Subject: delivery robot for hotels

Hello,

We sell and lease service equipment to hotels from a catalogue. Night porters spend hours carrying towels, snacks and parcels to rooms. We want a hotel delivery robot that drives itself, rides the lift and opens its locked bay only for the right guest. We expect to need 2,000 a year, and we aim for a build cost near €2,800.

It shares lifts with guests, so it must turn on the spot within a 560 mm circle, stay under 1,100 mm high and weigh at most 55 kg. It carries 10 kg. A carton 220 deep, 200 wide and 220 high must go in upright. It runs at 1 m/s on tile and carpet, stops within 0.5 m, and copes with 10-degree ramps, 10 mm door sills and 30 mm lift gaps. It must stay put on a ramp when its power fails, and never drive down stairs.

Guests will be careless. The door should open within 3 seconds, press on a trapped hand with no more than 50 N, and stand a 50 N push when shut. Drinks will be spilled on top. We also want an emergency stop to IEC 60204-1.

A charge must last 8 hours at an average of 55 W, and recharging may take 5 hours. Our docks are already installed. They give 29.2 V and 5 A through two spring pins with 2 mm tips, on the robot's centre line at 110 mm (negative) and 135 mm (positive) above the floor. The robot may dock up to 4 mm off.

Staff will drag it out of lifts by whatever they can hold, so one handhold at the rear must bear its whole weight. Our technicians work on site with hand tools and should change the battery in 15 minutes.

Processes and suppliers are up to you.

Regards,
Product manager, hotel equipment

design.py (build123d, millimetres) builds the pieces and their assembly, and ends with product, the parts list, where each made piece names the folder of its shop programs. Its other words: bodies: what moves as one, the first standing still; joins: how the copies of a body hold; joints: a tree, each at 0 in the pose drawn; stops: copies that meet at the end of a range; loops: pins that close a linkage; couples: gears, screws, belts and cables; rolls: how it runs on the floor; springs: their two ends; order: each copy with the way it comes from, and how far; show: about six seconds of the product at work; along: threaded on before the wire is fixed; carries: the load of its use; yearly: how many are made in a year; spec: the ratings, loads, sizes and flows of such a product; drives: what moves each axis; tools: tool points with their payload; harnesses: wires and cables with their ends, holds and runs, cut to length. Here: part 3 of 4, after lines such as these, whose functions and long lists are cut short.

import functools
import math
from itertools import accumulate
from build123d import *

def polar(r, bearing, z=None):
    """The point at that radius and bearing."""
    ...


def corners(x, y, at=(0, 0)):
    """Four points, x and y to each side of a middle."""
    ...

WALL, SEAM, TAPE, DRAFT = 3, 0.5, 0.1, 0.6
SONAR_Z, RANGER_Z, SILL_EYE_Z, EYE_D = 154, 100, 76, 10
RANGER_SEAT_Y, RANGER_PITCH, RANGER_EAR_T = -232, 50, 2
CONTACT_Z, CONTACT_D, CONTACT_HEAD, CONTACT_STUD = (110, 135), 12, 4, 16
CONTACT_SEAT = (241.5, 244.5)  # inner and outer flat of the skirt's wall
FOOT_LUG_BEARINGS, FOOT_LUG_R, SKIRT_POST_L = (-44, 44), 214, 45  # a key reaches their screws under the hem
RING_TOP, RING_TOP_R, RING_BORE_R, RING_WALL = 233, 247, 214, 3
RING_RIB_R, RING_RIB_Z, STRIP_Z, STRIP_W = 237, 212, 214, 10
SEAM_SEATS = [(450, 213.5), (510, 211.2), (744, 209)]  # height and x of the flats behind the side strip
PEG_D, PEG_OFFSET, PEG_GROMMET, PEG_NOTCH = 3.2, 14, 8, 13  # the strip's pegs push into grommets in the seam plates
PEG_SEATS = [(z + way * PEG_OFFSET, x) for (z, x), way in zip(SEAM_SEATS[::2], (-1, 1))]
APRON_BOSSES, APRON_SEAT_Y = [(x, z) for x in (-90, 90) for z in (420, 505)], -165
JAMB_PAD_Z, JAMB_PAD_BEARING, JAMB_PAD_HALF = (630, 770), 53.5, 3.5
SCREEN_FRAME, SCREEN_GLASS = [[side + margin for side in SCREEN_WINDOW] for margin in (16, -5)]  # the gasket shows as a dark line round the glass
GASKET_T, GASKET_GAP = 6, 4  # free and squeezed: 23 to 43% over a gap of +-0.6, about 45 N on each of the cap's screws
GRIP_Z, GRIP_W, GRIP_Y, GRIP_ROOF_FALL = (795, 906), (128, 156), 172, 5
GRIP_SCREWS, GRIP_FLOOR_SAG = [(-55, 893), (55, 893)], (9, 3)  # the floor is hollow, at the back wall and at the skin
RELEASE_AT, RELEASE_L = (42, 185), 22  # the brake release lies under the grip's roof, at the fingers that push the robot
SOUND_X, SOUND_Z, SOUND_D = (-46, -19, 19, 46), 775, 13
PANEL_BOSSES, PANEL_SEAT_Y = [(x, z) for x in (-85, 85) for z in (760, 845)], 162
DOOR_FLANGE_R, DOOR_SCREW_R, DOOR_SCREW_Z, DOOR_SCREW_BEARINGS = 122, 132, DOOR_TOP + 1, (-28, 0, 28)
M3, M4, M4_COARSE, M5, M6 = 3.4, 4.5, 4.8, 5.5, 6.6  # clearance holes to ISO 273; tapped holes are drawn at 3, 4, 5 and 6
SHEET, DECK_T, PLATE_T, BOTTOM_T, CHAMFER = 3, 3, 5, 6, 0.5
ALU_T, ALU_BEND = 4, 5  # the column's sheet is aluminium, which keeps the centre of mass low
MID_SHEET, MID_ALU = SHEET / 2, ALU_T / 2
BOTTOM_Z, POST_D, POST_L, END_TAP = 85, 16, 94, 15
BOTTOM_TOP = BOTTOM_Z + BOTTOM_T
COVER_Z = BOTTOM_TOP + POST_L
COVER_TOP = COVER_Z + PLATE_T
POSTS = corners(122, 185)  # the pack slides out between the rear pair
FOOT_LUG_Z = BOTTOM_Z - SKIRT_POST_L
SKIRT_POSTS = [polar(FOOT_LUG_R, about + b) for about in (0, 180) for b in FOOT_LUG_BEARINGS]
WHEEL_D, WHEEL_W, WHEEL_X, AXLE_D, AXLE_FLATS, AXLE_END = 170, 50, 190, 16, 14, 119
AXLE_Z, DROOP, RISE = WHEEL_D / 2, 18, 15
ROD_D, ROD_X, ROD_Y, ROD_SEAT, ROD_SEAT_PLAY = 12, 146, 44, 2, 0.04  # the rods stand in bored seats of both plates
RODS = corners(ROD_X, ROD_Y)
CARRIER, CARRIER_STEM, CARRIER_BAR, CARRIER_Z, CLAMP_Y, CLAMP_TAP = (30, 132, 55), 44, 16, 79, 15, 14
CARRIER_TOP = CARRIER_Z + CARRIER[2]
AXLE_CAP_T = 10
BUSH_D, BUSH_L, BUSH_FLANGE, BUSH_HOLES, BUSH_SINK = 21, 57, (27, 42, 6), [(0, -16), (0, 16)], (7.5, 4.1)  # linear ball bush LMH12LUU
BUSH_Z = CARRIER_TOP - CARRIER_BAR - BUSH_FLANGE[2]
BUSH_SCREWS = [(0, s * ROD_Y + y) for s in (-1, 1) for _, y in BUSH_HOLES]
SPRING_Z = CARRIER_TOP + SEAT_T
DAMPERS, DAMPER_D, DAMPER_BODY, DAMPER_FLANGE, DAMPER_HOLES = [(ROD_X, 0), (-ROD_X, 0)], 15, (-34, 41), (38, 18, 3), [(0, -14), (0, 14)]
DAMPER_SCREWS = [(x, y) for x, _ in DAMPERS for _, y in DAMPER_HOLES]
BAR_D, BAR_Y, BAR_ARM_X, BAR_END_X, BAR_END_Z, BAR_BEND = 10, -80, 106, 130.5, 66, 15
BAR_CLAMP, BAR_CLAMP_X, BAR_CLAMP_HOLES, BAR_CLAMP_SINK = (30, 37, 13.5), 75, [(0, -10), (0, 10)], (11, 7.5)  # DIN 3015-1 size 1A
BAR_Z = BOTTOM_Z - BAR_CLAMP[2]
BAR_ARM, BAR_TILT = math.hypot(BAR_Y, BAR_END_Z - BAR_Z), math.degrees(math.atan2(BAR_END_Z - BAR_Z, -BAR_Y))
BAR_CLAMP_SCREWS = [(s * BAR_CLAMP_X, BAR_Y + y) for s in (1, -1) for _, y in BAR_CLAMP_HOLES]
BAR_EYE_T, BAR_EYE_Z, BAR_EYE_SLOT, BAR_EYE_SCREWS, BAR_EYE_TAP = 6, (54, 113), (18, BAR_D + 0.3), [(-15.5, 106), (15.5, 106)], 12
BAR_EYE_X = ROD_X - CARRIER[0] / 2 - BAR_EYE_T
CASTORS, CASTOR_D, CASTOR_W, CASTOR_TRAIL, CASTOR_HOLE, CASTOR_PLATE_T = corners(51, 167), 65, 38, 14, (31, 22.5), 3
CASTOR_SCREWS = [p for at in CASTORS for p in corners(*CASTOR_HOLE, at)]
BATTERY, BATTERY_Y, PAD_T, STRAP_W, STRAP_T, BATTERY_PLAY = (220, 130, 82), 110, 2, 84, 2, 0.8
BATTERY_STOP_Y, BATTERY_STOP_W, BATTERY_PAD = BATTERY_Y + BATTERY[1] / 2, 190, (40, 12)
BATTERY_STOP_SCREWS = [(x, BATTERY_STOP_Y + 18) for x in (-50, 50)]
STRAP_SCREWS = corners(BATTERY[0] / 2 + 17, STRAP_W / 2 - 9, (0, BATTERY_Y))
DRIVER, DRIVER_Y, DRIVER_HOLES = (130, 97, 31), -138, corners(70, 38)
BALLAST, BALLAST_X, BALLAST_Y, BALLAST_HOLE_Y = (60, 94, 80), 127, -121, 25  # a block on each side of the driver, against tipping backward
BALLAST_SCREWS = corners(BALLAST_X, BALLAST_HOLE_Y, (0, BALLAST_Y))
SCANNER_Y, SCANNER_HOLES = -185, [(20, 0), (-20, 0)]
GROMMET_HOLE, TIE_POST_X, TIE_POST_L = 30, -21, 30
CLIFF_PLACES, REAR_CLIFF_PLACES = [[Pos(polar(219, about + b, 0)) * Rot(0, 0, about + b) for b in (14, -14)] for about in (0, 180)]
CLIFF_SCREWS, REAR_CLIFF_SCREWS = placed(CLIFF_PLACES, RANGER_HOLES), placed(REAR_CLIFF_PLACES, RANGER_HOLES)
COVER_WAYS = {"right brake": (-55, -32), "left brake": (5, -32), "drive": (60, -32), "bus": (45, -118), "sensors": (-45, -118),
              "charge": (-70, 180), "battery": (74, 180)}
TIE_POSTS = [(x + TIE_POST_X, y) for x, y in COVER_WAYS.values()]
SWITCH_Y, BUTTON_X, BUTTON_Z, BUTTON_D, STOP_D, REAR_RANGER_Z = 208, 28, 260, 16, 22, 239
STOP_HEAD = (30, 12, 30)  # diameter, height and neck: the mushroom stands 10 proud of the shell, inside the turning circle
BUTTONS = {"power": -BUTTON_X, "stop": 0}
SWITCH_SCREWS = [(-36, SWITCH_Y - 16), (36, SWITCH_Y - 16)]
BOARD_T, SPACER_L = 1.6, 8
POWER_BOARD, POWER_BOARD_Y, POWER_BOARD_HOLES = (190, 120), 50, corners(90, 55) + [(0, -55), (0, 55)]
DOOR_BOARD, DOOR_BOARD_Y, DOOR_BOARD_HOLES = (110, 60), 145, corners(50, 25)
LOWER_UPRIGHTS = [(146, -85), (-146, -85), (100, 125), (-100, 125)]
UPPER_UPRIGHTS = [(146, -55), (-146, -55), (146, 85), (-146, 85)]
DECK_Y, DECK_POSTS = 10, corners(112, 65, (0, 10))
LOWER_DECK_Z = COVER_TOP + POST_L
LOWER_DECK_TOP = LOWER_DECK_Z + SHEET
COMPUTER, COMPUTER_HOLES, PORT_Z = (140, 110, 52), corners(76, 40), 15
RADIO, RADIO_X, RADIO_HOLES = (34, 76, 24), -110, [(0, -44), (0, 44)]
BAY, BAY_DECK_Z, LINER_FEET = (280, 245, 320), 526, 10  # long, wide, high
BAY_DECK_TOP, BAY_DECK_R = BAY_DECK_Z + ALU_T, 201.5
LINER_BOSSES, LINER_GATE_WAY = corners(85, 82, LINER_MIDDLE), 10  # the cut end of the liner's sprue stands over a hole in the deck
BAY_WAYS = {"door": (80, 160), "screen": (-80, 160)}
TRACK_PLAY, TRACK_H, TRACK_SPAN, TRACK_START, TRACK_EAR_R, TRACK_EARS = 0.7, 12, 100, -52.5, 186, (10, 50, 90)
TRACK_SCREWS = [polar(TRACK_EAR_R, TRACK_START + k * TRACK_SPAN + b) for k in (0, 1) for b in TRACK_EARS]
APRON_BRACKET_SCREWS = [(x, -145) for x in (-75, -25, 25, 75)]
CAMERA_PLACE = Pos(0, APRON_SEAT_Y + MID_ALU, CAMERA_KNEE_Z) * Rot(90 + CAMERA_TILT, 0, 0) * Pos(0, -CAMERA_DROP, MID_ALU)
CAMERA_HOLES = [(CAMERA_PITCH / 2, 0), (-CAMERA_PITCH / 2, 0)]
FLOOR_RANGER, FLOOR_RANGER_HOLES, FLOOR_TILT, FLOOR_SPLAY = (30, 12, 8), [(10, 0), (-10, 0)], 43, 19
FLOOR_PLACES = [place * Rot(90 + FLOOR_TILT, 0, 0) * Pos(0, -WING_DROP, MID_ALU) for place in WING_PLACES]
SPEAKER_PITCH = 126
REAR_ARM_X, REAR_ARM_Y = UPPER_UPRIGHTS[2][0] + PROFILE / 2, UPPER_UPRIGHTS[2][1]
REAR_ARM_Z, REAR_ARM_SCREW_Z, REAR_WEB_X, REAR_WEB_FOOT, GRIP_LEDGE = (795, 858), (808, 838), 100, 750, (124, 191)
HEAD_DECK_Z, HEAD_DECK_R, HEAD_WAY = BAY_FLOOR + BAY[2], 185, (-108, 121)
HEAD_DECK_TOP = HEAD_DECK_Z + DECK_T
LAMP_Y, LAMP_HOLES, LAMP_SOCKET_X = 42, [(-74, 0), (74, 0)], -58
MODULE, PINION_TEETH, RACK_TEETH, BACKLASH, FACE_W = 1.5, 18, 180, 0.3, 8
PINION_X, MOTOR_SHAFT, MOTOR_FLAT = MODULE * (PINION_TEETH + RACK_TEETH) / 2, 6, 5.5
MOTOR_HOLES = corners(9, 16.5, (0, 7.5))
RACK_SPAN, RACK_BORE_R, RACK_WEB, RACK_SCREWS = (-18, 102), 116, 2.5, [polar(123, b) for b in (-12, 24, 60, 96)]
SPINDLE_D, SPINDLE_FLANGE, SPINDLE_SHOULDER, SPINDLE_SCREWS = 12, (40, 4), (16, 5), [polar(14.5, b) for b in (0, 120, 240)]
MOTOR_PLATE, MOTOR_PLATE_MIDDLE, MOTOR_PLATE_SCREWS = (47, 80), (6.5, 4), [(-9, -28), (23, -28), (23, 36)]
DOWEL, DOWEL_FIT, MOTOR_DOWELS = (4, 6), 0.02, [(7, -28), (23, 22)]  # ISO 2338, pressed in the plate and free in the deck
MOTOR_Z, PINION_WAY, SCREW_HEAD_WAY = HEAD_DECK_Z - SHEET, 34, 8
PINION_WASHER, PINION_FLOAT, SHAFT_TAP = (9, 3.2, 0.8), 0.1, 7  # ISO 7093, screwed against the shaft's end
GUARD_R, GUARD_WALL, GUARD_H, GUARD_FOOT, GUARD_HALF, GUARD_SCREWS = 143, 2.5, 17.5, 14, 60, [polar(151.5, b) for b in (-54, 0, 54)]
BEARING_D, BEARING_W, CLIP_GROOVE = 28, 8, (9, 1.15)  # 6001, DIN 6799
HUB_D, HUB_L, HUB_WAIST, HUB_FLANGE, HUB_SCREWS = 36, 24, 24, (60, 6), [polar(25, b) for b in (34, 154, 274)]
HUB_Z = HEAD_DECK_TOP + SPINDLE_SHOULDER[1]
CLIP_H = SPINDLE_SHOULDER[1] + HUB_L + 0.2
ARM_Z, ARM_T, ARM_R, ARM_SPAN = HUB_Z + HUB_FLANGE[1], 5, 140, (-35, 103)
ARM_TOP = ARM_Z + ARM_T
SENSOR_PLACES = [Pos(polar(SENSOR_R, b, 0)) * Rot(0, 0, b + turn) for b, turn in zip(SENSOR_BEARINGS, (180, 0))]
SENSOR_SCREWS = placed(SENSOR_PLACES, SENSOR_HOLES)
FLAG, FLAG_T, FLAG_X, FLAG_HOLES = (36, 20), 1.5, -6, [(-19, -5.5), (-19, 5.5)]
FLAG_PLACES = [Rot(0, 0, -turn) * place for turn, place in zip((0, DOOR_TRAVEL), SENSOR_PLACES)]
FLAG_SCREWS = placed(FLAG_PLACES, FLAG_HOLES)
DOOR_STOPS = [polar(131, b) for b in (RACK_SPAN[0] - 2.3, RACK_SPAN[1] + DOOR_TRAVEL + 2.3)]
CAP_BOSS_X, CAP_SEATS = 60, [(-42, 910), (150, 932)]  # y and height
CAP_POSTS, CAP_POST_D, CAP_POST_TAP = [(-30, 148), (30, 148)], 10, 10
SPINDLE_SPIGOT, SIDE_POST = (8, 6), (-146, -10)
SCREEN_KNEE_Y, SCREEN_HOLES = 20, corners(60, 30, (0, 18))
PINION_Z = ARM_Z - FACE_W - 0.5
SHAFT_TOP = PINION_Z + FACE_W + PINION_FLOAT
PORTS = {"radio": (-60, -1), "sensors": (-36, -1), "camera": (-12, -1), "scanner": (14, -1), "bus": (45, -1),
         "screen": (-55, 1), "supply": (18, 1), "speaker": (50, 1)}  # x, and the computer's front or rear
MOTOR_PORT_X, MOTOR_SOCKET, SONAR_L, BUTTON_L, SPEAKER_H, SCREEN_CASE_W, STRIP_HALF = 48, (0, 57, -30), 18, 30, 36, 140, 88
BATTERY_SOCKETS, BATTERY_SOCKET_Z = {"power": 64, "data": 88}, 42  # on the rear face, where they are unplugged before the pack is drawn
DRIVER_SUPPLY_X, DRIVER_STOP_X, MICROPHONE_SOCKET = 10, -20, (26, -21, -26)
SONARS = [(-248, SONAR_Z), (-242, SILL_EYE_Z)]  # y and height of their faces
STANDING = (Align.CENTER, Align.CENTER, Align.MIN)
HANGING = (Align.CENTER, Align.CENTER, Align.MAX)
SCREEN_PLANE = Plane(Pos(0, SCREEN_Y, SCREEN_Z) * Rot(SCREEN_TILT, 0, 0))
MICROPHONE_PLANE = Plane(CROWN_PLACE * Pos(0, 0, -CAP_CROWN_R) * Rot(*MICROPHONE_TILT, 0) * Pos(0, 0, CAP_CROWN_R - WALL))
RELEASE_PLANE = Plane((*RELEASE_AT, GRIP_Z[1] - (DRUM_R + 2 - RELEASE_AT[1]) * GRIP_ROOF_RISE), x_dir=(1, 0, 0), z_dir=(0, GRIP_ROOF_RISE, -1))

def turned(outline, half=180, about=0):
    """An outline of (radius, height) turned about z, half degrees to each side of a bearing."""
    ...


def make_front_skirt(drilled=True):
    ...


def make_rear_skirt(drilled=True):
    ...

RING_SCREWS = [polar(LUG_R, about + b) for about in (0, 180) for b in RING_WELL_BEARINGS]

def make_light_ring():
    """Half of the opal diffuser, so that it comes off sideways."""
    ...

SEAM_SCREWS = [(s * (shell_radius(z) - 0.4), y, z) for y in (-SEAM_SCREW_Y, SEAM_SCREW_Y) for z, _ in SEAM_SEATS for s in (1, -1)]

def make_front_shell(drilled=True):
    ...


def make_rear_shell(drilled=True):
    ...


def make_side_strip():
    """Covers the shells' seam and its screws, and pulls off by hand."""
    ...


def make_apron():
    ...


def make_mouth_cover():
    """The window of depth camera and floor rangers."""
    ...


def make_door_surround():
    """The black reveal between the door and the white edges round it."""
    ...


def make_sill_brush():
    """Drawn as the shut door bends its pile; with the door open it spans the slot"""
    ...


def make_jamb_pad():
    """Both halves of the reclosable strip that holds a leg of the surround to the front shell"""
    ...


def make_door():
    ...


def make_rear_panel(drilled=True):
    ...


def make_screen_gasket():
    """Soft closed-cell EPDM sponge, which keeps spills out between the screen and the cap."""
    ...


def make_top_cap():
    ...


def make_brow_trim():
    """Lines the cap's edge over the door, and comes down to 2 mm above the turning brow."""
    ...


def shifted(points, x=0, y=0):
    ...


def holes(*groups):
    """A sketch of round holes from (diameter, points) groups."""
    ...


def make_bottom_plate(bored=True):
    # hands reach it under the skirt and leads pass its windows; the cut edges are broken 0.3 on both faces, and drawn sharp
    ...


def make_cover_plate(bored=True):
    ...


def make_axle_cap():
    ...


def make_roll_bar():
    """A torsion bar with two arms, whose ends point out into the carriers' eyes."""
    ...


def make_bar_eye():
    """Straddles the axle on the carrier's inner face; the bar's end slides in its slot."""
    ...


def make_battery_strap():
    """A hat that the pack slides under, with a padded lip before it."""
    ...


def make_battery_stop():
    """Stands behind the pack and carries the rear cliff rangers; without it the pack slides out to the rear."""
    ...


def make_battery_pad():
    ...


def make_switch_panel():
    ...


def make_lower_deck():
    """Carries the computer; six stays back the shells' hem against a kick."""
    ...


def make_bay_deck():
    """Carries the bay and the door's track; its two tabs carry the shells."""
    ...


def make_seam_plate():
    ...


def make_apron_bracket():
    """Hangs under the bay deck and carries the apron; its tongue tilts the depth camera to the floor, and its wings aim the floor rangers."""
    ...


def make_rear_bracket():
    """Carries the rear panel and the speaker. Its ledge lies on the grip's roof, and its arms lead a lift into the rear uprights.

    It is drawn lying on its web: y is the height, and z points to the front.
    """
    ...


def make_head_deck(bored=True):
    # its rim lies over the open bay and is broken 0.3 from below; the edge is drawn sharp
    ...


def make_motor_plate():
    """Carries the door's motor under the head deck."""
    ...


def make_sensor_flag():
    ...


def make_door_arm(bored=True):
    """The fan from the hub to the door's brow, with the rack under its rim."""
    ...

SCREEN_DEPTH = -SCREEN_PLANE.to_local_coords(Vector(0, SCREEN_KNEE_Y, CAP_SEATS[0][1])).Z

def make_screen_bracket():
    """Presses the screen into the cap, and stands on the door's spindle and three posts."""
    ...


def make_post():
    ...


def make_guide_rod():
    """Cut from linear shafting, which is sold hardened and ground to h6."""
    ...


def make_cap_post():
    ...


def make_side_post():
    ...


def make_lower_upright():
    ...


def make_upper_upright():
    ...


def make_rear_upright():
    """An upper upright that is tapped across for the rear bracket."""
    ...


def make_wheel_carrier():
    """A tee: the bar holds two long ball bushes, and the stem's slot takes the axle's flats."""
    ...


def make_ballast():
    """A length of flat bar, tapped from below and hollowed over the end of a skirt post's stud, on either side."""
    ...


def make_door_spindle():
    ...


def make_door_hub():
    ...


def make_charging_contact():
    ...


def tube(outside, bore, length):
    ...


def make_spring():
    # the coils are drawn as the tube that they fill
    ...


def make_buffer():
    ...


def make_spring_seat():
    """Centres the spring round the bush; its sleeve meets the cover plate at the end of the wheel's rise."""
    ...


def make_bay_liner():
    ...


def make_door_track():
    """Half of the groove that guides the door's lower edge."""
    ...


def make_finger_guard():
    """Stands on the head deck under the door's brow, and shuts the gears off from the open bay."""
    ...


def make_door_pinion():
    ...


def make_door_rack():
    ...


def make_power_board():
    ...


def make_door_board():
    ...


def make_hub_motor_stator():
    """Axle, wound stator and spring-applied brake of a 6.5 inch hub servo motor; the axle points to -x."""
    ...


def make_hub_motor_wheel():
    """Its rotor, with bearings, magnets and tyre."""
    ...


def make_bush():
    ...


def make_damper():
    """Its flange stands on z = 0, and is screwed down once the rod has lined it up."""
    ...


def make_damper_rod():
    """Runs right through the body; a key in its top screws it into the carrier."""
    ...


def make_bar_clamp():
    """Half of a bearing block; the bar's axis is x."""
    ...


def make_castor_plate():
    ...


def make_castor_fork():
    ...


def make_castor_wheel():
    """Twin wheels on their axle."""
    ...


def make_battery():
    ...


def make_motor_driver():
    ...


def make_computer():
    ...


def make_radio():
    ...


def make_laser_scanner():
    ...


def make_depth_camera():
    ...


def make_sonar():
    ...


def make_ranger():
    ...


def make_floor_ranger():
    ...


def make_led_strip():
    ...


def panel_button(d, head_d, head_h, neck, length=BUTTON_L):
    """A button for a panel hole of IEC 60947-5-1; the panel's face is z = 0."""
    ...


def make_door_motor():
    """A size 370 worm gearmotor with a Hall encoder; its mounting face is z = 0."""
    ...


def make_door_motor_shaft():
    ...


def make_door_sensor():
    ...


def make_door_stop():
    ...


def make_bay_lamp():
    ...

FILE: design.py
def make_speaker():
    with BuildPart() as speaker:
        with BuildSketch():
            SlotOverall(SPEAKER_PITCH + 12, 14)
            add(holes((M3, [(s * SPEAKER_PITCH / 2, 0) for s in (1, -1)])), mode=Mode.SUBTRACT)
        extrude(amount=DECK_T)
        with BuildSketch():
            RectangleRounded(112, SPEAKER_H, 6)
        extrude(amount=28)
        with BuildSketch(Plane.XY.offset(28)), Locations((-30, 0), (30, 0)):
            SlotOverall(46, 26)
        extrude(amount=-2, mode=Mode.SUBTRACT)
    return speaker.part


def make_touchscreen():
    with BuildPart() as screen:
        with BuildSketch(Plane.XY.offset(-WALL - GASKET_GAP)):
            RectangleRounded(*SCREEN_FRAME, 6)
        extrude(amount=-6)
        with BuildSketch(Plane.XY.offset(-WALL - GASKET_GAP)):
            RectangleRounded(*SCREEN_GLASS, 2)
        extrude(amount=GASKET_GAP)
        with Locations((0, 19, -SCREEN_DEPTH)):
            Box(SCREEN_CASE_W, 80, SCREEN_DEPTH - WALL - GASKET_GAP - 1, align=STANDING)
        extrude(Plane.XY.offset(-SCREEN_DEPTH) * holes((3, SCREEN_HOLES)), 6, mode=Mode.SUBTRACT)
    return screen.part


def make_microphone():
    with BuildPart() as microphone:
        Cylinder(5, 5, align=HANGING)
        Cylinder(1.5, 1, align=HANGING, mode=Mode.SUBTRACT)
    return microphone.part


# ---------------------------------------------------------------- standard parts
def grommet(hole, thickness, lip=2):
    r, top = hole / 2, thickness + lip
    return turned([(r - 2.5, -lip), (r + lip, -lip), (r + lip, 0), (r, 0), (r, thickness), (r + lip, thickness), (r + lip, top), (r - 2.5, top)])


def nut(d, flats, height):
    with BuildPart() as part:
        with BuildSketch():
            RegularPolygon(flats / 2, 6, major_radius=False)
            Circle(d / 2, mode=Mode.SUBTRACT)
        extrude(amount=height)
    return part.part


def hex_spacer(length, d=3, flats=5.5):
    with BuildPart() as spacer:
        with BuildSketch():
            RegularPolygon(flats / 2, 6, major_radius=False)
        extrude(amount=length)
        Cylinder(d / 2, d + 2, align=HANGING)
        with Locations((0, 0, length)):
            Cylinder(d / 2, 2 * d, align=HANGING, mode=Mode.SUBTRACT)
    return spacer.part


def make_dowel():
    with BuildPart() as dowel:
        Cylinder(DOWEL[0] / 2, DOWEL[1], align=STANDING)
        chamfer(dowel.edges().filter_by(GeomType.CIRCLE), 0.4)
    return dowel.part


def make_spindle_clip():
    with BuildPart() as clip:
        add(tube(18.5, CLIP_GROOVE[0], 1.1))
        with Locations((10, 0, 0)):
            Box(20, 7.6, 4, mode=Mode.SUBTRACT)
    return clip.part


@functools.cache
def screw(size):
    """A screw by its standard's name; the head bears on z = 0."""
    kind, (d, length) = size.split()[0], map(float, size.split()[1].lstrip("M").split("x"))
    r = d / 2  # threads are plain cylinders, and the tapping screws' cross recess is a hexagon
    head = {"ISO7380": [(r, 0), (min(0.95 * d, 5.25), 0), (0.8 * d, 0.25 * d), (0.4 * d, 0.55 * d)],
            "ISO4762": [(r, 0), (0.75 * d + 0.5, 0), (0.75 * d + 0.5, d)],
            "ISO10642": [(r, r - 1.12 * d), (1.12 * d, 0)],
            "TAPPING": [(r, 0), (0.94 * d, 0), (0.94 * d, 0.48 * d), (0.64 * d, 0.83 * d)]}[kind]
    point = [(0.1 * d, -length), (r, 0.8 * d - length)] if kind == "TAPPING" else [(0.38 * d, -length), (r, 0.12 * d - length)]
    with BuildPart() as part:
        add(turned([(0, -length), *point, *head, (0, head[-1][1])]))
        with BuildSketch(Plane.XY.offset(head[-1][1])):
            RegularPolygon(0.31 * d, 6, major_radius=False)
        extrude(amount=-0.35 * d, mode=Mode.SUBTRACT)
    return part.part


# ---------------------------------------------------------------- screws
def from_above(points, z):
    return [Pos(x, y, z) for x, y in points]


def from_below(points, z):
    return [Pos(x, y, z) * Rot(180, 0, 0) for x, y in points]


def from_front(points, y):
    return [Pos(x, y, z) * Rot(90, 0, 0) for x, z in points]


def from_rear(points, y):
    return [Pos(x, y, z) * Rot(-90, 0, 0) for x, z in points]


def pair(pitch, z):
    return [(pitch / 2, z), (-pitch / 2, z)]


AXLE_CAP_Z = AXLE_Z - AXLE_FLATS / 2 - AXLE_CAP_T
SIDES = (Rot(0, 0, 0), Rot(0, 0, 180))  # the robot's left, at +x, and its right
# Machine screws are bought with a locking patch (DIN 267-28), which their names leave out
SCREWS = {  # size and places
    "Post foot screw": ("ISO4762 M6x16", from_below(POSTS, BOTTOM_Z)),
    "Rod screw": ("ISO4762 M6x16", from_below(RODS, BOTTOM_Z)),
    "Bush screw": ("ISO4762 M4x12", from_below(shifted(BUSH_SCREWS, x=ROD_X) + shifted(BUSH_SCREWS, x=-ROD_X), BUSH_Z + BUSH_SINK[1])),
    "Bar clamp screw": ("ISO4762 M6x25", from_below(BAR_CLAMP_SCREWS, BAR_Z - BAR_CLAMP[2] + BAR_CLAMP_SINK[1])),
    "Bar eye screw": ("ISO7380 M4x16", [side * Pos(BAR_EYE_X, y, z) * Rot(0, -90, 0) for side in SIDES for y, z in BAR_EYE_SCREWS]),
    "Cliff ranger screw": ("ISO7380 M4x8", from_above(CLIFF_SCREWS, BOTTOM_TOP + RANGER_EAR_T)),
    "Rear cliff screw": ("ISO7380 M4x6", from_above(REAR_CLIFF_SCREWS, BOTTOM_TOP + SHEET + RANGER_EAR_T)),
    "Floor ranger screw": ("ISO7380 M3x8", [wing * place for wing in FLOOR_PLACES for place in from_below(FLOOR_RANGER_HOLES, -ALU_T)]),
    "Damper screw": ("ISO7380 M4x8", from_above(DAMPER_SCREWS, COVER_TOP + DAMPER_FLANGE[2])),
    "Rear ranger screw": ("ISO7380 M4x6", from_front(pair(RANGER_PITCH, REAR_RANGER_Z), SWITCH_Y - SHEET - RANGER_EAR_T)),
    "Castor screw": ("ISO7380 M5x8", from_below(CASTOR_SCREWS, BOTTOM_Z - CASTOR_PLATE_T)),
    "Axle screw": ("ISO4762 M6x20", from_below(corners(ROD_X, CLAMP_Y), AXLE_CAP_Z)),
    "Strap screw": ("ISO7380 M4x6", from_above(STRAP_SCREWS, BOTTOM_TOP + STRAP_T)),
    "Battery stop screw": ("ISO4762 M4x8", from_above(BATTERY_STOP_SCREWS, BOTTOM_TOP + SHEET)),
    "Driver screw": ("ISO7380 M4x8", from_above(shifted(DRIVER_HOLES, y=DRIVER_Y), BOTTOM_TOP + DECK_T)),
    "Ballast screw": ("ISO4762 M6x16", from_below(BALLAST_SCREWS, BOTTOM_Z)),
    "Scanner screw": ("ISO4762 M3x10", from_below(shifted(SCANNER_HOLES, y=SCANNER_Y), COVER_Z)),
    "Upright foot screw": ("ISO7380 M6x16", from_below(LOWER_UPRIGHTS + DECK_POSTS, COVER_Z)),
    "Cover plate screw": ("ISO4762 M6x16", from_above(POSTS + RODS, COVER_TOP)),
    "Power board screw": ("ISO7380 M3x6", from_above(shifted(POWER_BOARD_HOLES, y=POWER_BOARD_Y), COVER_TOP + SPACER_L + BOARD_T)),
    "Switch panel screw": ("ISO7380 M4x8", from_above(SWITCH_SCREWS, COVER_TOP + SHEET)),
    "Ranger screw": ("TAPPING 3.5x9.5", from_rear(pair(RANGER_PITCH, RANGER_Z), RANGER_SEAT_Y + RANGER_EAR_T)),
    "Skirt screw": ("ISO7380 M4x10", from_below(SKIRT_POSTS, FOOT_LUG_Z - WALL)),
    "Ring screw": ("ISO7380 M4x8", from_above(RING_SCREWS, COVER_TOP + RING_WALL)),
    "Lower deck screw": ("ISO7380 M6x12", from_above(DECK_POSTS, LOWER_DECK_TOP)),

    "Computer screw": ("ISO7380 M3x6", from_above(shifted(COMPUTER_HOLES + shifted(RADIO_HOLES, x=RADIO_X), y=DECK_Y), LOWER_DECK_TOP + DECK_T)),
    "Bay upright screw": ("ISO7380 M6x16", from_below(UPPER_UPRIGHTS, BAY_DECK_Z)),
    "Track screw": ("ISO7380 M3x6", from_above(TRACK_SCREWS, BAY_DECK_TOP + WALL)),
    "Liner screw": ("TAPPING 3.5x13", from_below(LINER_BOSSES, BAY_DECK_Z)),
    "Door board screw": ("ISO7380 M3x6", from_above(shifted(DOOR_BOARD_HOLES, y=DOOR_BOARD_Y), BAY_DECK_TOP + SPACER_L + BOARD_T)),
    "Bay deck screw": ("ISO7380 M6x16", from_above(LOWER_UPRIGHTS, BAY_DECK_TOP)),
    "Door motor screw": ("ISO7380 M3x8", from_above(shifted(MOTOR_HOLES, x=PINION_X), HEAD_DECK_Z)),
    "Motor plate screw": ("ISO7380 M3x6", from_below(shifted(MOTOR_PLATE_SCREWS, x=PINION_X), MOTOR_Z)),
    "Pinion screw": ("ISO7380 M3x6", from_above([(PINION_X, 0)], SHAFT_TOP + PINION_WASHER[2])),
    "Flag screw": ("ISO7380 M3x6", from_below(FLAG_SCREWS, ARM_Z - FLAG_T)),
    "Spindle screw": ("ISO7380 M3x6", from_below(SPINDLE_SCREWS, HEAD_DECK_Z)),
    "Door stop screw": ("ISO7380 M3x6", from_below(DOOR_STOPS, HEAD_DECK_Z)),
    "Sensor screw": ("ISO7380 M3x8", from_above(SENSOR_SCREWS, HEAD_DECK_TOP + 5)),
    "Lamp screw": ("ISO7380 M3x6", from_below(shifted(LAMP_HOLES, y=LAMP_Y), HEAD_DECK_Z - DECK_T)),
    "Guard screw": ("ISO7380 M3x6", from_above(GUARD_SCREWS, HEAD_DECK_TOP + GUARD_WALL)),
    "Head deck screw": ("ISO7380 M6x16", from_above(UPPER_UPRIGHTS, HEAD_DECK_TOP)),
    "Hub screw": ("ISO7380 M4x10", from_above(HUB_SCREWS, ARM_TOP)),
    "Rack screw": ("ISO7380 M4x8", from_below(RACK_SCREWS, ARM_Z - RACK_WEB)),
    "Door screw": ("ISO7380 M4x12", from_above([polar(DOOR_SCREW_R, b) for b in DOOR_SCREW_BEARINGS], DOOR_SCREW_Z)),
    "Camera screw": ("ISO7380 M3x8", [CAMERA_PLACE * place for place in from_below(CAMERA_HOLES, -ALU_T)]),
    "Apron screw": ("TAPPING 3.5x13", from_rear(APRON_BOSSES, APRON_SEAT_Y + ALU_T)),
    "Apron bracket screw": ("ISO7380 M3x8", from_below(APRON_BRACKET_SCREWS, BAY_DECK_Z - ALU_T)),
    "Speaker screw": ("ISO7380 M3x6", from_rear(pair(SPEAKER_PITCH, SOUND_Z), PANEL_SEAT_Y + DECK_T)),
    "Rear panel screw": ("TAPPING 3.5x16", from_front(PANEL_BOSSES, PANEL_SEAT_Y - ALU_T)),
    "Grip screw": ("ISO7380 M3x16", from_rear(GRIP_SCREWS, GRIP_Y)),
    "Rear bracket screw": ("ISO7380 M5x20", [Pos(s * (REAR_ARM_X + ALU_T), REAR_ARM_Y, z) * Rot(0, s * 90, 0) for s in (1, -1) for z in REAR_ARM_SCREW_Z]),
    "Screen screw": ("ISO7380 M3x8", [SCREEN_PLANE.location * place for place in from_below(SCREEN_HOLES, -SCREEN_DEPTH - ALU_T)]),
    "Cap post screw": ("ISO7380 M4x12", from_above(CAP_POSTS, CAP_SEATS[1][1]) + from_above([SIDE_POST], CAP_SEATS[0][1])),
    "Cap screw": ("TAPPING 3.5x13", [place for y, z in CAP_SEATS for place in from_below(pair(2 * CAP_BOSS_X, y), z - ALU_T)]),
    "Head screw": ("ISO7380 M4x12", from_below(CAP_POSTS + [SIDE_POST], HEAD_DECK_Z)),
    "Shell screw": ("ISO10642 M3x8", [Plane(p, z_dir=(p[0], 0, 0)).location for p in SEAM_SCREWS]),
}


def screws(name):
    size, places = SCREWS[name]
    return [place * screw(size) for place in places]


def copies(piece, places):
    return [place * piece for place in places]


X, UP, DOWN, FRONT, REAR, LEFT, RIGHT = (1, 0, 0), (0, 0, 1), (0, 0, -1), (0, -1, 0), (0, 1, 0), (1, 0, 0), (-1, 0, 0)
RANGERS = [*from_front([(0, RANGER_Z)], RANGER_SEAT_Y), *(Pos(0, 0, BOTTOM_TOP) * place * Rot(180, 0, 0) for place in CLIFF_PLACES),
           *from_rear([(0, REAR_RANGER_Z)], SWITCH_Y - SHEET),
           *(Pos(0, 0, BOTTOM_TOP + SHEET) * place * Rot(180, 0, 0) for place in REAR_CLIFF_PLACES)]  # ahead, two down at the front, behind, and two down at the rear

if __name__ == "__main__":
    assembly = Compound(children=[
        Pos(0, 0, BOTTOM_Z) * make_bottom_plate(),  # Bottom plate-1
        Pos(0, 0, COVER_Z) * make_cover_plate(),  # Cover plate-1
        *copies(make_post(), from_above(POSTS, BOTTOM_TOP) + from_above(DECK_POSTS, COVER_TOP)),  # Post
        *copies(make_guide_rod(), from_above(RODS, BOTTOM_TOP - ROD_SEAT)),  # Guide rod
        *copies(make_buffer(), from_above(RODS, BOTTOM_TOP)),  # Buffer
        *copies(make_wheel_carrier(), [side * Pos(ROD_X, 0, CARRIER_Z) for side in SIDES]),  # Wheel carrier
        *copies(make_bush(), from_above(RODS, BUSH_Z)),  # Bush
        *copies(make_spring_seat(), from_above(RODS, CARRIER_TOP)),  # Spring seat
        *copies(make_spring(), from_above(RODS, SPRING_Z)),  # Spring
        *copies(make_damper(), from_above(DAMPERS, COVER_TOP)),  # Damper
        *copies(make_damper_rod(), from_above(DAMPERS, CARRIER_TOP)),  # Damper rod
        *copies(make_axle_cap(), [side * Pos(ROD_X, 0, AXLE_CAP_Z) for side in SIDES]),  # Axle cap
        *copies(make_hub_motor_stator(), [side * Pos(WHEEL_X, 0, AXLE_Z) for side in SIDES]),  # Hub motor stator
        *copies(make_hub_motor_wheel(), [side * Pos(WHEEL_X, 0, AXLE_Z) for side in SIDES]),  # Hub motor wheel
        Pos(0, BAR_Y, BAR_Z) * Rot(BAR_TILT, 0, 0) * make_roll_bar(),  # Roll bar-1
        *copies(make_bar_eye(), [side * Plane.YZ.offset(BAR_EYE_X).location for side in SIDES]),  # Bar eye
        *copies(make_bar_clamp(), [place for lay in (from_above, from_below) for place in lay(pair(2 * BAR_CLAMP_X, BAR_Y), BAR_Z)]),  # Bar clamp
        *copies(make_castor_plate(), from_above(CASTORS, BOTTOM_Z)),  # Castor plate
        *copies(make_castor_fork(), from_above(CASTORS, BOTTOM_Z)),  # Castor fork
        *copies(make_castor_wheel(), from_above(shifted(CASTORS, y=CASTOR_TRAIL), CASTOR_D / 2)),  # Castor wheel
        Pos(0, BATTERY_Y, BOTTOM_TOP) * make_battery(),  # Battery-1
        Pos(0, BATTERY_Y - BATTERY[1] / 2 - PAD_T, BOTTOM_TOP + BATTERY[2] - 10) * Rot(-90, 0, 0) * make_battery_pad(),  # Battery pad-1
        Pos(0, BATTERY_Y, BOTTOM_TOP) * make_battery_strap(),  # Battery strap-1
        Pos(0, BATTERY_STOP_Y, BOTTOM_TOP) * make_battery_stop(),  # Battery stop-1
        Pos(0, DRIVER_Y, BOTTOM_TOP) * make_motor_driver(),  # Motor driver-1
        *copies(make_ballast(), from_above([(BALLAST_X, BALLAST_Y), (-BALLAST_X, BALLAST_Y)], BOTTOM_TOP)),  # Ballast
        *copies(grommet(GROMMET_HOLE, PLATE_T), from_above(COVER_WAYS.values(), COVER_Z)),  # Plate grommet
        *copies(grommet(GROMMET_HOLE, ALU_T), from_above(BAY_WAYS.values(), BAY_DECK_Z)),  # Bay grommet
        Pos(*HEAD_WAY, HEAD_DECK_Z) * grommet(GROMMET_HOLE, DECK_T),  # Deck grommet-1
        Pos(0, SCANNER_Y, COVER_TOP) * make_laser_scanner(),  # Laser scanner-1
        *copies(hex_spacer(TIE_POST_L), from_above(TIE_POSTS, COVER_TOP)),  # Tie post
        *copies(hex_spacer(SPACER_L), from_above(shifted(POWER_BOARD_HOLES, y=POWER_BOARD_Y), COVER_TOP) + from_above(shifted(DOOR_BOARD_HOLES, y=DOOR_BOARD_Y), BAY_DECK_TOP)),  # Board spacer
        Pos(0, POWER_BOARD_Y, COVER_TOP + SPACER_L) * make_power_board(),  # Power board-1
        Pos(0, SWITCH_Y, COVER_TOP) * make_switch_panel(),  # Switch panel-1
        *copies(panel_button(STOP_D, *STOP_HEAD), from_rear([(BUTTONS["stop"], BUTTON_Z)], SWITCH_Y)),  # Stop button
        *copies(nut(STOP_D, 27, 4), from_front([(BUTTONS["stop"], BUTTON_Z)], SWITCH_Y - SHEET)),  # Stop nut
        *copies(panel_button(BUTTON_D, 14, 2, 2), from_rear([(BUTTONS["power"], BUTTON_Z)], SWITCH_Y)),  # Power button
        RELEASE_PLANE.location * panel_button(BUTTON_D, 14, 2, 2, RELEASE_L),  # Release button-1
        *copies(nut(BUTTON_D, 19, 3), [*from_front([(BUTTONS["power"], BUTTON_Z)], SWITCH_Y - SHEET), RELEASE_PLANE.offset(WALL * RELEASE_PLANE.z_dir.Z - 3).location]),  # Button nut
        *copies(hex_spacer(SKIRT_POST_L, 4, 8), from_below(SKIRT_POSTS, BOTTOM_Z)),  # Skirt post
        Pos() * make_front_skirt(),  # Front skirt-1
        Pos() * make_rear_skirt(),  # Rear skirt-1
        *copies(make_sonar(), [Pos(0, y, z) * Rot(90, 0, 0) for y, z in SONARS]),  # Sonar
        *copies(make_ranger(), RANGERS),  # Ranger
        *copies(make_charging_contact(), from_front([(0, z) for z in CONTACT_Z], CONTACT_SEAT[1])),  # Charging contact
        *copies(nut(5, 8, 2.5), [place for y in (0, 3.3) for place in from_front([(0, z) for z in CONTACT_Z], CONTACT_SEAT[0] - y)]),  # Contact nut
        *copies(make_light_ring(), SIDES),  # Light ring
        *copies(make_led_strip(), SIDES),  # LED strip
        *copies(make_lower_upright(), from_above(LOWER_UPRIGHTS, COVER_TOP)),  # Lower upright
        Pos(0, DECK_Y, LOWER_DECK_Z) * make_lower_deck(),  # Lower deck-1
        Pos(0, DECK_Y, LOWER_DECK_TOP) * make_computer(),  # Computer-1
        Pos(RADIO_X, DECK_Y, LOWER_DECK_TOP) * make_radio(),  # Radio-1
        Pos(0, 0, BAY_DECK_Z) * make_bay_deck(),  # Bay deck-1
        *copies(make_upper_upright(), from_above(UPPER_UPRIGHTS[:2], BAY_DECK_TOP)),  # Upper upright
        *copies(make_rear_upright(), from_above(UPPER_UPRIGHTS[2:], BAY_DECK_TOP)),  # Rear upright
        *copies(make_door_track(), [Pos(0, 0, BAY_DECK_TOP) * Rot(0, 0, TRACK_START + k * TRACK_SPAN) for k in (0, 1)]),  # Door track
        Pos(0, 0, BAY_DECK_TOP) * make_bay_liner(),  # Bay liner-1
        Pos(0, DOOR_BOARD_Y, BAY_DECK_TOP + SPACER_L) * make_door_board(),  # Door board-1
        Pos(0, 0, HEAD_DECK_Z) * make_head_deck(),  # Head deck-1
        Pos(0, LAMP_Y, HEAD_DECK_Z) * make_bay_lamp(),  # Bay lamp-1
        Pos(PINION_X, 0, MOTOR_Z) * make_motor_plate(),  # Motor plate-1
        *copies(make_dowel(), from_above(shifted(MOTOR_DOWELS, x=PINION_X), MOTOR_Z)),  # Motor dowel
        Pos(PINION_X, 0, MOTOR_Z) * make_door_motor(),  # Door motor-1
        Pos(PINION_X, 0, MOTOR_Z) * make_door_motor_shaft(),  # Door motor shaft-1
        Pos(PINION_X, 0, SHAFT_TOP) * tube(*PINION_WASHER),  # Pinion washer-1
        Pos(PINION_X, 0, PINION_Z) * make_door_pinion(),  # Door pinion-1
        *copies(make_door_sensor(), [Pos(0, 0, HEAD_DECK_TOP) * place for place in SENSOR_PLACES]),  # Door sensor
        *copies(make_door_stop(), from_above(DOOR_STOPS, HEAD_DECK_TOP)),  # Door stop
        Pos(0, 0, HEAD_DECK_TOP) * make_finger_guard(),  # Finger guard-1
        Pos(0, 0, HEAD_DECK_TOP) * make_door_spindle(),  # Door spindle-1
        *copies(tube(17.1, SPINDLE_D, BEARING_W), [Pos(0, 0, HUB_Z), Pos(0, 0, HUB_Z + HUB_L - BEARING_W)]),  # Bearing inner ring
        *copies(tube(BEARING_D, 17.2, BEARING_W), [Pos(0, 0, HUB_Z), Pos(0, 0, HUB_Z + HUB_L - BEARING_W)]),  # Bearing outer ring
        Pos(0, 0, HUB_Z + BEARING_W) * tube(16, SPINDLE_D + 0.2, HUB_L - 2 * BEARING_W),  # Bearing spacer-1
        Pos(0, 0, HEAD_DECK_TOP + CLIP_H) * make_spindle_clip(),  # Spindle clip-1
        Pos(0, 0, HUB_Z) * make_door_hub(),  # Door hub-1
        Pos(0, 0, ARM_Z) * make_door_arm(),  # Door arm-1
        Pos(0, 0, ARM_Z - FACE_W) * make_door_rack(),  # Door rack-1
        *copies(make_sensor_flag(), [Pos(0, 0, ARM_Z - FLAG_T) * place for place in FLAG_PLACES]),  # Sensor flag
        Pos() * make_door(),  # Door-1
        Pos(0, APRON_SEAT_Y, BAY_DECK_Z) * make_apron_bracket(),  # Apron bracket-1
        CAMERA_PLACE * make_depth_camera(),  # Depth camera-1
        *copies(make_floor_ranger(), FLOOR_PLACES),  # Floor ranger
        Pos() * make_apron(),  # Apron-1
        Pos() * make_mouth_cover(),  # Mouth cover-1
        Pos() * make_door_surround(),  # Door surround-1
        Pos() * make_sill_brush(),  # Sill brush-1
        *copies(make_jamb_pad(), [Rot(0, 0, s * JAMB_PAD_BEARING) for s in (1, -1)]),  # Jamb pad
        Pos(0, PANEL_SEAT_Y, 0) * Rot(90, 0, 0) * make_rear_bracket(),  # Rear bracket-1
        *copies(make_speaker(), from_rear([(0, SOUND_Z)], PANEL_SEAT_Y)),  # Speaker
        Pos() * make_rear_panel(),  # Rear panel-1
        Pos(0, 0, CAP_SEATS[0][1]) * make_screen_bracket(),  # Screen bracket-1
        *copies(make_cap_post(), from_above(CAP_POSTS, HEAD_DECK_TOP)),  # Cap post
        Pos(*SIDE_POST, HEAD_DECK_TOP) * make_side_post(),  # Side post-1
        SCREEN_PLANE.location * make_touchscreen(),  # Touchscreen-1
        SCREEN_PLANE.offset(-WALL - GASKET_GAP).location * make_screen_gasket(),  # Screen gasket-1
        MICROPHONE_PLANE.location * make_microphone(),  # Microphone-1
        Pos() * make_top_cap(),  # Top cap-1
        Pos() * make_brow_trim(),  # Brow trim-1
        Pos() * make_front_shell(),  # Front shell-1
        Pos() * make_rear_shell(),  # Rear shell-1
        *copies(make_seam_plate(), [side * Pos(x - SHEET, 0, z) * Plane.YZ.location * turn for (z, x), turn in zip(SEAM_SEATS[::2], SIDES[::-1]) for side in SIDES]),  # Seam plate
        *copies(grommet(PEG_GROMMET, SHEET, 1), [side * Pos(x - SHEET, 0, z) * Plane.YZ.location for z, x in PEG_SEATS for side in SIDES]),  # Peg grommet
        *copies(make_side_strip(), SIDES),  # Side strip
        *screws("Post foot screw"),  # Post foot screw
        *screws("Rod screw"),  # Rod screw
        *screws("Bush screw"),  # Bush screw
        *screws("Bar clamp screw"),  # Bar clamp screw
        *screws("Bar eye screw"),  # Bar eye screw
        *screws("Cliff ranger screw"),  # Cliff ranger screw
        *screws("Rear cliff screw"),  # Rear cliff screw
        *screws("Floor ranger screw"),  # Floor ranger screw
        *screws("Damper screw"),  # Damper screw
        *screws("Rear ranger screw"),  # Rear ranger screw
        *screws("Castor screw"),  # Castor screw
        *screws("Axle screw"),  # Axle screw
        *screws("Strap screw"),  # Strap screw
        *screws("Battery stop screw"),  # Battery stop screw
        *screws("Driver screw"),  # Driver screw
        *screws("Ballast screw"),  # Ballast screw
        *screws("Scanner screw"),  # Scanner screw
        *screws("Upright foot screw"),  # Upright foot screw
        *screws("Cover plate screw"),  # Cover plate screw
        *screws("Power board screw"),  # Power board screw
        *screws("Switch panel screw"),  # Switch panel screw
        *screws("Ranger screw"),  # Ranger screw
        *screws("Skirt screw"),  # Skirt screw
        *screws("Ring screw"),  # Ring screw
        *screws("Lower deck screw"),  # Lower deck screw
        *screws("Computer screw"),  # Computer screw
        *screws("Bay upright screw"),  # Bay upright screw
        *screws("Track screw"),  # Track screw
        *screws("Liner screw"),  # Liner screw
        *screws("Door board screw"),  # Door board screw
        *screws("Bay deck screw"),  # Bay deck screw
        *screws("Door motor screw"),  # Door motor screw
        *screws("Motor plate screw"),  # Motor plate screw
        *screws("Pinion screw"),  # Pinion screw
        *screws("Flag screw"),  # Flag screw
        *screws("Spindle screw"),  # Spindle screw
        *screws("Door stop screw"),  # Door stop screw
        *screws("Sensor screw"),  # Sensor screw
        *screws("Lamp screw"),  # Lamp screw
        *screws("Guard screw"),  # Guard screw
        *screws("Head deck screw"),  # Head deck screw
        *screws("Hub screw"),  # Hub screw
        *screws("Rack screw"),  # Rack screw
        *screws("Door screw"),  # Door screw
        *screws("Camera screw"),  # Camera screw
        *screws("Apron screw"),  # Apron screw
        *screws("Apron bracket screw"),  # Apron bracket screw
        *screws("Speaker screw"),  # Speaker screw
        *screws("Rear panel screw"),  # Rear panel screw
        *screws("Grip screw"),  # Grip screw
        *screws("Rear bracket screw"),  # Rear bracket screw
        *screws("Screen screw"),  # Screen screw
        *screws("Cap post screw"),  # Cap post screw
        *screws("Cap screw"),  # Cap screw
        *screws("Head screw"),  # Head screw
        *screws("Shell screw"),  # Shell screw
    ])


# ---------------------------------------------------------------- wiring
# Rails, all from the 25.6 V 20 Ah pack (29.2 V on the dock) through the power board's 20 A fuse:
#   VDRIVE 16 A, through two relays in series: motor driver ("Drive supply"), and from it both hub motors with Halls and encoders ("... motor")
#   VDOOR 2 A, also behind the relays: the wheel brakes' coils ("... brake"), the door board's H-bridge ("Trunk"), and from it the door motor
#   VSYS 5 A, through the power button ("Buttons"): computer ("Computer supply") and the 12 V converter
#   VGRIP 1.5 A, with the power button off: the wheel brakes' coils through the release button's make contact ("Grip ...")
#   +12V 3 A, regulated: VAUX, and the base controller's 5 V
#   VAUX 12 V 2 A: scanner ("Scanner supply"), RGB strips ("... ring"), door board ("Trunk"), end sensors and bay lamp ("Head"),
#     and the relays' coils through the release button's break contact ("Grip ...") and the stop button's
#   5 V from the boards: "Floor rangers", "Cliff rangers", "Rear cliff rangers", "Rear ranger", and the door's encoder ("Door motor")
#   5 V from the computer: screen with its microphone, depth camera and radio by USB, sonars and ranger ("Skirt ..."); its amplifier feeds the speaker
#   CHG 5 A: from the dock's contacts through an ideal diode and a fuse to the pack ("Charging ..."); the pack reports its charge ("Pack gauge")
# The stop is of category 1 (IEC 60204-1): the driver brakes at once ("Driver stop"), at a set 1.6 m/s2, which takes 0.63 s from 1 m/s and keeps all castors down.
# After 0.9 s the relays open and the brakes fall in. They hold 12 N m; 64 kg on 12 degrees needs 11.1.
# Switched off, the release button lifts them only while it is held, and through a third contact of the stop button. Switched on, pressing it stops the robot.
def on_board(board, reference):
    return {"board": f"{board} board-1", "ref": reference}


def socket(copy, kind, at, out, row=X):
    return {"on": copy, "by": kind, "at": [round(v, 2) for v in at], "out": [round(v, 4) for v in out], "row": [round(v, 4) for v in row]}


def port(name, kind):
    x, side = PORTS[name]
    return socket("Computer-1", kind, (x, DECK_Y + side * (COMPUTER[1] / 2 + 1), LOWER_DECK_TOP + PORT_Z), (0, side, 0))


def driver_port(x, kind):
    return socket("Motor driver-1", kind, (x, DRIVER_Y + DRIVER[1] / 2 + 1, BOTTOM_TOP + PORT_Z), REAR)


def tie(kind, number, x, y, z):
    """A cable tie round an upright, with the cable x and y from its middle."""
    u, v = (LOWER_UPRIGHTS if kind == "Lower" else UPPER_UPRIGHTS[2:])[number - 1]
    return {"tie": f"{kind} upright-{number}", "at": [u + x, v + y, z], "along": UP}


def through(way, z, x=0, y=0):
    return [way[0] + x, way[1] + y, z]


def way_tie(name, bundle, drop=7):
    """A cable tie round the post beside a grommet of the cover plate."""
    return {"tie": f"Tie post-{list(COVER_WAYS).index(name) + 1}", "at": through(COVER_WAYS[name], COVER_TOP + TIE_POST_L - drop, TIE_POST_X + 3.4 + bundle / 2), "along": UP}


def taped(x, y, along, on="Cover plate-1", z=COVER_TOP):
    return {"by": "tape", "on": on, "at": [x, y, z + 2], "along": along}


def inline(kind, at, out, other):
    return {"by": kind, "at": list(at), "out": list(out), "row": list(X), "mates": other}


def axle_lead(number, side, y):
    return socket(f"Hub motor stator-{number}", "lead", (side * AXLE_END, y, AXLE_Z), (-side, 0, 0), REAR)


def battery_port(name, kind):
    return socket("Battery-1", kind, (BATTERY_SOCKETS[name], BATTERY_STOP_Y + 2, BOTTOM_TOP + BATTERY_SOCKET_Z), REAR)


def strip_pads(number, bearing):
    return socket(f"LED strip-{number}", "solder", polar(RING_RIB_R + 1.5, bearing, STRIP_Z), DOWN, polar(1, bearing + 90, 0))


def ranger_port(number):
    plane = Plane(RANGERS[number - 1])
    return socket(f"Ranger-{number}", "JST PH 3", plane.from_local_coords((0, 0, -6)), -plane.z_dir, plane.x_dir)


def floor_ranger_port(number):
    plane = Plane(FLOOR_PLACES[number - 1])
    return socket(f"Floor ranger-{number}", "JST PH 3", plane.from_local_coords((0, -FLOOR_RANGER[1] / 2, FLOOR_RANGER[2] / 2)), -plane.y_dir, plane.x_dir)


def sensor_wires(*sensors):
    """Supply, return and signal of each (end, return net, signal net), on pins of plug a in turn."""
    return [[net, f"a.{3 * k + pin}", f"{end}.{pin}", f"AWG26 {colour}", 0.03] for k, (end, ground, signal) in enumerate(sensors)
            for pin, (net, colour) in enumerate((("+5V", "red"), (ground, "black"), (signal, "yellow")), 1)]


def harness(name, after, ends, runs, holds=None, **conductors):
    return {"name": name, "after": after, "ends": ends, "holds": holds or {}, "runs": runs, **conductors}


def cable(kind, d, cores=None, **more):
    return [{"kind": kind, "d": d, "from": "a", "to": "b", **({"cores": cores} if cores else {}), **more}]


def straight(*cores):
    """Cores that join like pins: (net, pin, colour, amps)."""
    return [[net, str(pin), str(pin), colour, amps] for net, pin, colour, amps in cores]


def sensor_lead(k):
    plane = Plane(Pos(0, 0, HEAD_DECK_TOP) * SENSOR_PLACES[k - 1])
    return socket(f"Door sensor-{k}", "lead", plane.from_local_coords((21, 0, 2.5)), plane.x_dir, plane.y_dir)


MOTOR_CORES = straight(("U", 1, "yellow 1 mm2", 6), ("V", 2, "green 1 mm2", 6), ("W", 3, "blue 1 mm2", 6), ("+5V", 4, "red", 0.1), ("0V", 5, "black", 0.1),
                       ("HALL_U", 6, "orange", 0.01), ("HALL_V", 7, "brown", 0.01), ("HALL_W", 8, "violet", 0.01), ("ENC_A", 9, "white", 0.01), ("ENC_B", 10, "grey", 0.01))
RING_WIRES = [[net, f"a.{k}", f"b.{k}", f"AWG24 {colour}", amps] for k, (net, colour, amps) in enumerate((
    ("VAUX", "black", 0.3), ("RED", "red", 0.1), ("GREEN", "green", 0.1), ("BLUE", "blue", 0.1)), 1)]
SKIRT_WIRES = sensor_wires(*((end, "0V", end.upper()) for end in ("sonar1", "sonar2", "ranger")))
MOTOR_SIDES = (("Left", 1, 1), ("Right", 2, -1))
GRIP_WIRES = [[net, f"a.{k}", f"b.{k}", f"AWG24 {colour}", amps] for k, (net, colour, amps) in enumerate((
    ("VGRIP", "brown", 0.7), ("RELEASE", "violet", 0.7), ("VAUX", "white", 0.2), ("CHAIN", "yellow", 0.2)), 1)]
SKIRT_PLUG, CHARGE_PLUG, GRIP_PLUG = (-48, -160, 155), (-74, 184, 150), (96, 156, 655)
OTHER_GENDER, LABELLED = {"keyed": "of the other gender than the battery lead's plugs"}, {"keyed": "a label"}
IN_COVER, IN_BAY_DECK, IN_HEAD_DECK = COVER_Z + PLATE_T / 2, BAY_DECK_Z + MID_ALU, HEAD_DECK_Z + DECK_T / 2
HARNESSES = [
    *[harness(f"{side} motor", "Driver screw-1", {"a": axle_lead(k, s, -3), "b": driver_port(s * MOTOR_PORT_X, "Mini-Fit 2x5")},
              [["a", 134, [s * 60, -17, 98], "b"]], cables=cable("3x1.0 + 7x0.14 flex motor cable", 6.5, MOTOR_CORES)) for side, k, s in MOTOR_SIDES],

    *[harness(f"{side} brake", "Power board screw-1", {"a": axle_lead(k, s, 4), "b": {**on_board("Power", f"J{10 + k}"), **LABELLED}},
              [{"via": ["a", length, [s * 70, 10, 105], through(COVER_WAYS[f"{side.lower()} brake"], IN_COVER, -7, 3), "t", 65, "b"], "cover": "braid"}],
              {"t": way_tie(f"{side.lower()} brake", 3.6)},
              wires=[["BRAKE", "a.1", "b.1", "AWG22 flex red", 0.35], ["GND", "a.2", "b.2", "AWG22 flex black", 0.35]])
      for (side, k, s), length in zip(MOTOR_SIDES, (215, 190))],
    harness("Battery lead", "Power board screw-1", {"a": battery_port("power", "XT60"), "b": on_board("Power", "J1")},
            [["a", 100, [66, 198, 152], through(COVER_WAYS["battery"], IN_COVER, -5, 2), "t", 150, [66, 140, 268], "b"]], {"t": way_tie("battery", 9)},
            wires=[["GND", "a.1", "b.1", "AWG12 silicone black", 18], ["BAT", "a.2", "b.2", "AWG12 silicone red", 18]]),
    harness("Pack gauge", "Power board screw-1", {"a": battery_port("data", "JST XH 2"), "b": on_board("Power", "J10")},
            [{"via": ["a", 145, [86, 186, 150], through(COVER_WAYS["battery"], IN_COVER, 8), "t", 150, [40, 84, 240], "b"], "cover": "twisted"}],
            {"t": tie("Lower", 3, -12, 0, 225)}, wires=[["BUS_A", "a.1", "b.1", "AWG24 white", 0.05], ["BUS_B", "a.2", "b.2", "AWG24 green", 0.05]]),
    harness("Drive supply", "Power board screw-1", {"a": {**driver_port(DRIVER_SUPPLY_X, "XT60"), **OTHER_GENDER}, "b": {**on_board("Power", "J2"), **OTHER_GENDER}},
            [["a", 145, [30, -45, 135], through(COVER_WAYS["drive"], IN_COVER, -5), "t", 100, [60, -15, 255], "b"]], {"t": way_tie("drive", 9)},
            wires=[["GND", "a.1", "b.1", "AWG12 silicone black", 16], ["VDRIVE", "a.2", "b.2", "AWG12 silicone red", 16]]),
    harness("Driver stop", "Power board screw-1", {"a": driver_port(DRIVER_STOP_X, "JST PH 2"), "b": on_board("Power", "J15")},
            [["a", 135, [-16, -55, 135], through(COVER_WAYS["left brake"], IN_COVER, -6, -6), "t", 55, "b"]],
            {"t": {**way_tie("left brake", 0), "at": through(TIE_POSTS[1], COVER_TOP + 15, 0, -5)}},
            wires=[["STOP2", "a.1", "b.1", "AWG24 yellow", 0.01], ["GND", "a.2", "b.2", "AWG24 black", 0.01]]),
    harness("Scanner supply", "Power board screw-1", {"a": socket("Laser scanner-1", "lead", (-12, SCANNER_Y + 25, COVER_TOP + 8), REAR), "b": on_board("Power", "J6")},
            [["a", 80, "t", 105, [-28, -30, 220], "b"]], {"t": taped(-18, -85, REAR)},
            cables=cable("2x0.25 cable", 3.4, straight(("VAUX", 1, "brown", 0.35), ("GND", 2, "blue", 0.35)))),
    harness("Cliff rangers", "Power board screw-1", {"a": on_board("Power", "J13"), "left": ranger_port(2), "right": ranger_port(3)},
            [["a", 150, [-48, -60, 240], "t", 150, through(COVER_WAYS["sensors"], IN_COVER, -5, 6), [-80, -125, 130], "y"], ["y", 70, "right"], ["y", 110, [-70, -192, 96], "z", 70, "left"]],
            {"t": {**way_tie("sensors", 0), "at": through(TIE_POSTS[4], COVER_TOP + 15, 0, 5.5)},
             "y": taped(-84, -166, FRONT, "Bottom plate-1", BOTTOM_TOP), "z": taped(0, -193, LEFT, "Bottom plate-1", BOTTOM_TOP)},
            wires=sensor_wires(("left", "GND", "CLIFF1"), ("right", "GND", "CLIFF2"))),
    harness("Rear ranger", "Switch panel screw-1", {"a": on_board("Power", "J14"), "b": ranger_port(4)},
            [["a", 100, [-12, 112, 225], "t", 80, "b"]], {"t": taped(0, 150, REAR)}, wires=sensor_wires(("b", "GND", "BEHIND"))),
    harness("Rear cliff rangers", "Power board screw-1", {"a": on_board("Power", "J18"), "right": ranger_port(5), "left": ranger_port(6)},
            [["a", 130, "t", 150, through(COVER_WAYS["charge"], IN_COVER, 5, 5), "y"], ["y", 42, "right"], ["y", 50, "z", 42, "left"]],
            {"t": {**way_tie("charge", 0), "at": through(TIE_POSTS[5], COVER_TOP + 15, 0, -5.5)},
             "y": taped(-28, 200, LEFT, "Battery stop-1", BOTTOM_TOP + SHEET), "z": taped(20, 204, LEFT, "Battery stop-1", BOTTOM_TOP + SHEET)},
            wires=sensor_wires(("right", "GND", "CLIFF3"), ("left", "GND", "CLIFF4"))),
    harness("Charging", "Power board screw-1", {"a": inline("XT30", CHARGE_PLUG, UP, "Charging tail.a"), "b": on_board("Power", "J4")},
            [["b", 150, [-45, 135, 240], "t", 60, through(COVER_WAYS["charge"], IN_COVER, -7), "a"]], {"t": way_tie("charge", 5)},
            wires=[["GND", "a.1", "b.1", "AWG18 black", 5], ["CHG", "a.2", "b.2", "AWG18 red", 5]]),
    harness("Charging tail", "Contact nut-1",
            {"a": {**inline("XT30", CHARGE_PLUG, DOWN, "Charging.a"), "after": "@rear skirt"},
             **{end: socket(f"Charging contact-{k}", "ring M5", (0, CONTACT_SEAT[0] - 2.5, CONTACT_Z[k - 1]), RIGHT, FRONT) for k, end in enumerate(("minus", "plus"), 1)}},
            [["a", 100, [-80, 195, 105], "y"], ["y", 55, "plus"], ["y", 52, "minus"]], {"y": {"at": [-55, 218, 116], "along": [0.9, 0.4, 0.1]}},
            wires=[["GND", "minus.1", "a.1", "AWG18 black", 5], ["CHG", "plus.1", "a.2", "AWG18 red", 5]]),
    harness("Front ring", "Ring screw-1", {"a": strip_pads(1, -42), "b": {**on_board("Power", "J9"), **LABELLED}},
            [["a", 75, "t1", 80, "t2", 105, [-90, -15, 225], "b"]], {"t1": taped(-120, -135, (0.6, 0.8, 0)), "t2": taped(-92, -65, REAR)}, wires=RING_WIRES),
    harness("Rear ring", "Ring screw-1", {"a": strip_pads(2, 228), "b": {**on_board("Power", "J8"), **LABELLED}},
            [["a", 85, "t", 110, [-115, 52, 222], "b"]], {"t": taped(-148, 100, FRONT)}, wires=RING_WIRES),
    harness("Buttons", "Switch panel screw-1",
            {**{name: socket(f"{name.title()} button-1", "solder", (x, SWITCH_Y - BUTTON_L, BUTTON_Z), FRONT) for name, x in BUTTONS.items()}, "b": on_board("Power", "J3")},
            [["b", 55, "y"], ["y", 60, "power"], ["y", 60, "stop"]], {"y": {"at": [-14, 124, 258], "along": REAR}},
            wires=[["VSW", "b.2", "power.1", "AWG20 red", 2.5], ["VSYS", "b.1", "power.2", "AWG20 orange", 2.5],
                   ["VOFF", "power.3", "stop.5", "AWG20 brown", 0.7], ["VFREE", "b.3", "stop.6", "AWG20 violet", 0.7],
                   ["CHAIN", "b.4", "stop.1", "AWG20 white", 0.1], ["STOP1", "b.5", "stop.2", "AWG20 yellow", 0.1],
                   ["CHAIN", "b.6", "stop.3", "AWG20 white", 0.1], ["STOP2", "b.7", "stop.4", "AWG20 grey", 0.1]]),
    harness("Computer supply", "Computer screw-1", {"a": on_board("Power", "J5"), "b": port("supply", "Micro-Fit 2x3")}, [["a", 150, [-12, 108, 268], "b"]],
            wires=[["VSYS", "a.1", "b.1", "AWG20 red", 1.5], ["GND", "a.2", "b.2", "AWG20 black", 1.5], ["BUS_A", "a.4", "b.4", "AWG22 white", 0.05], ["BUS_B", "a.5", "b.5", "AWG22 green", 0.05]]),
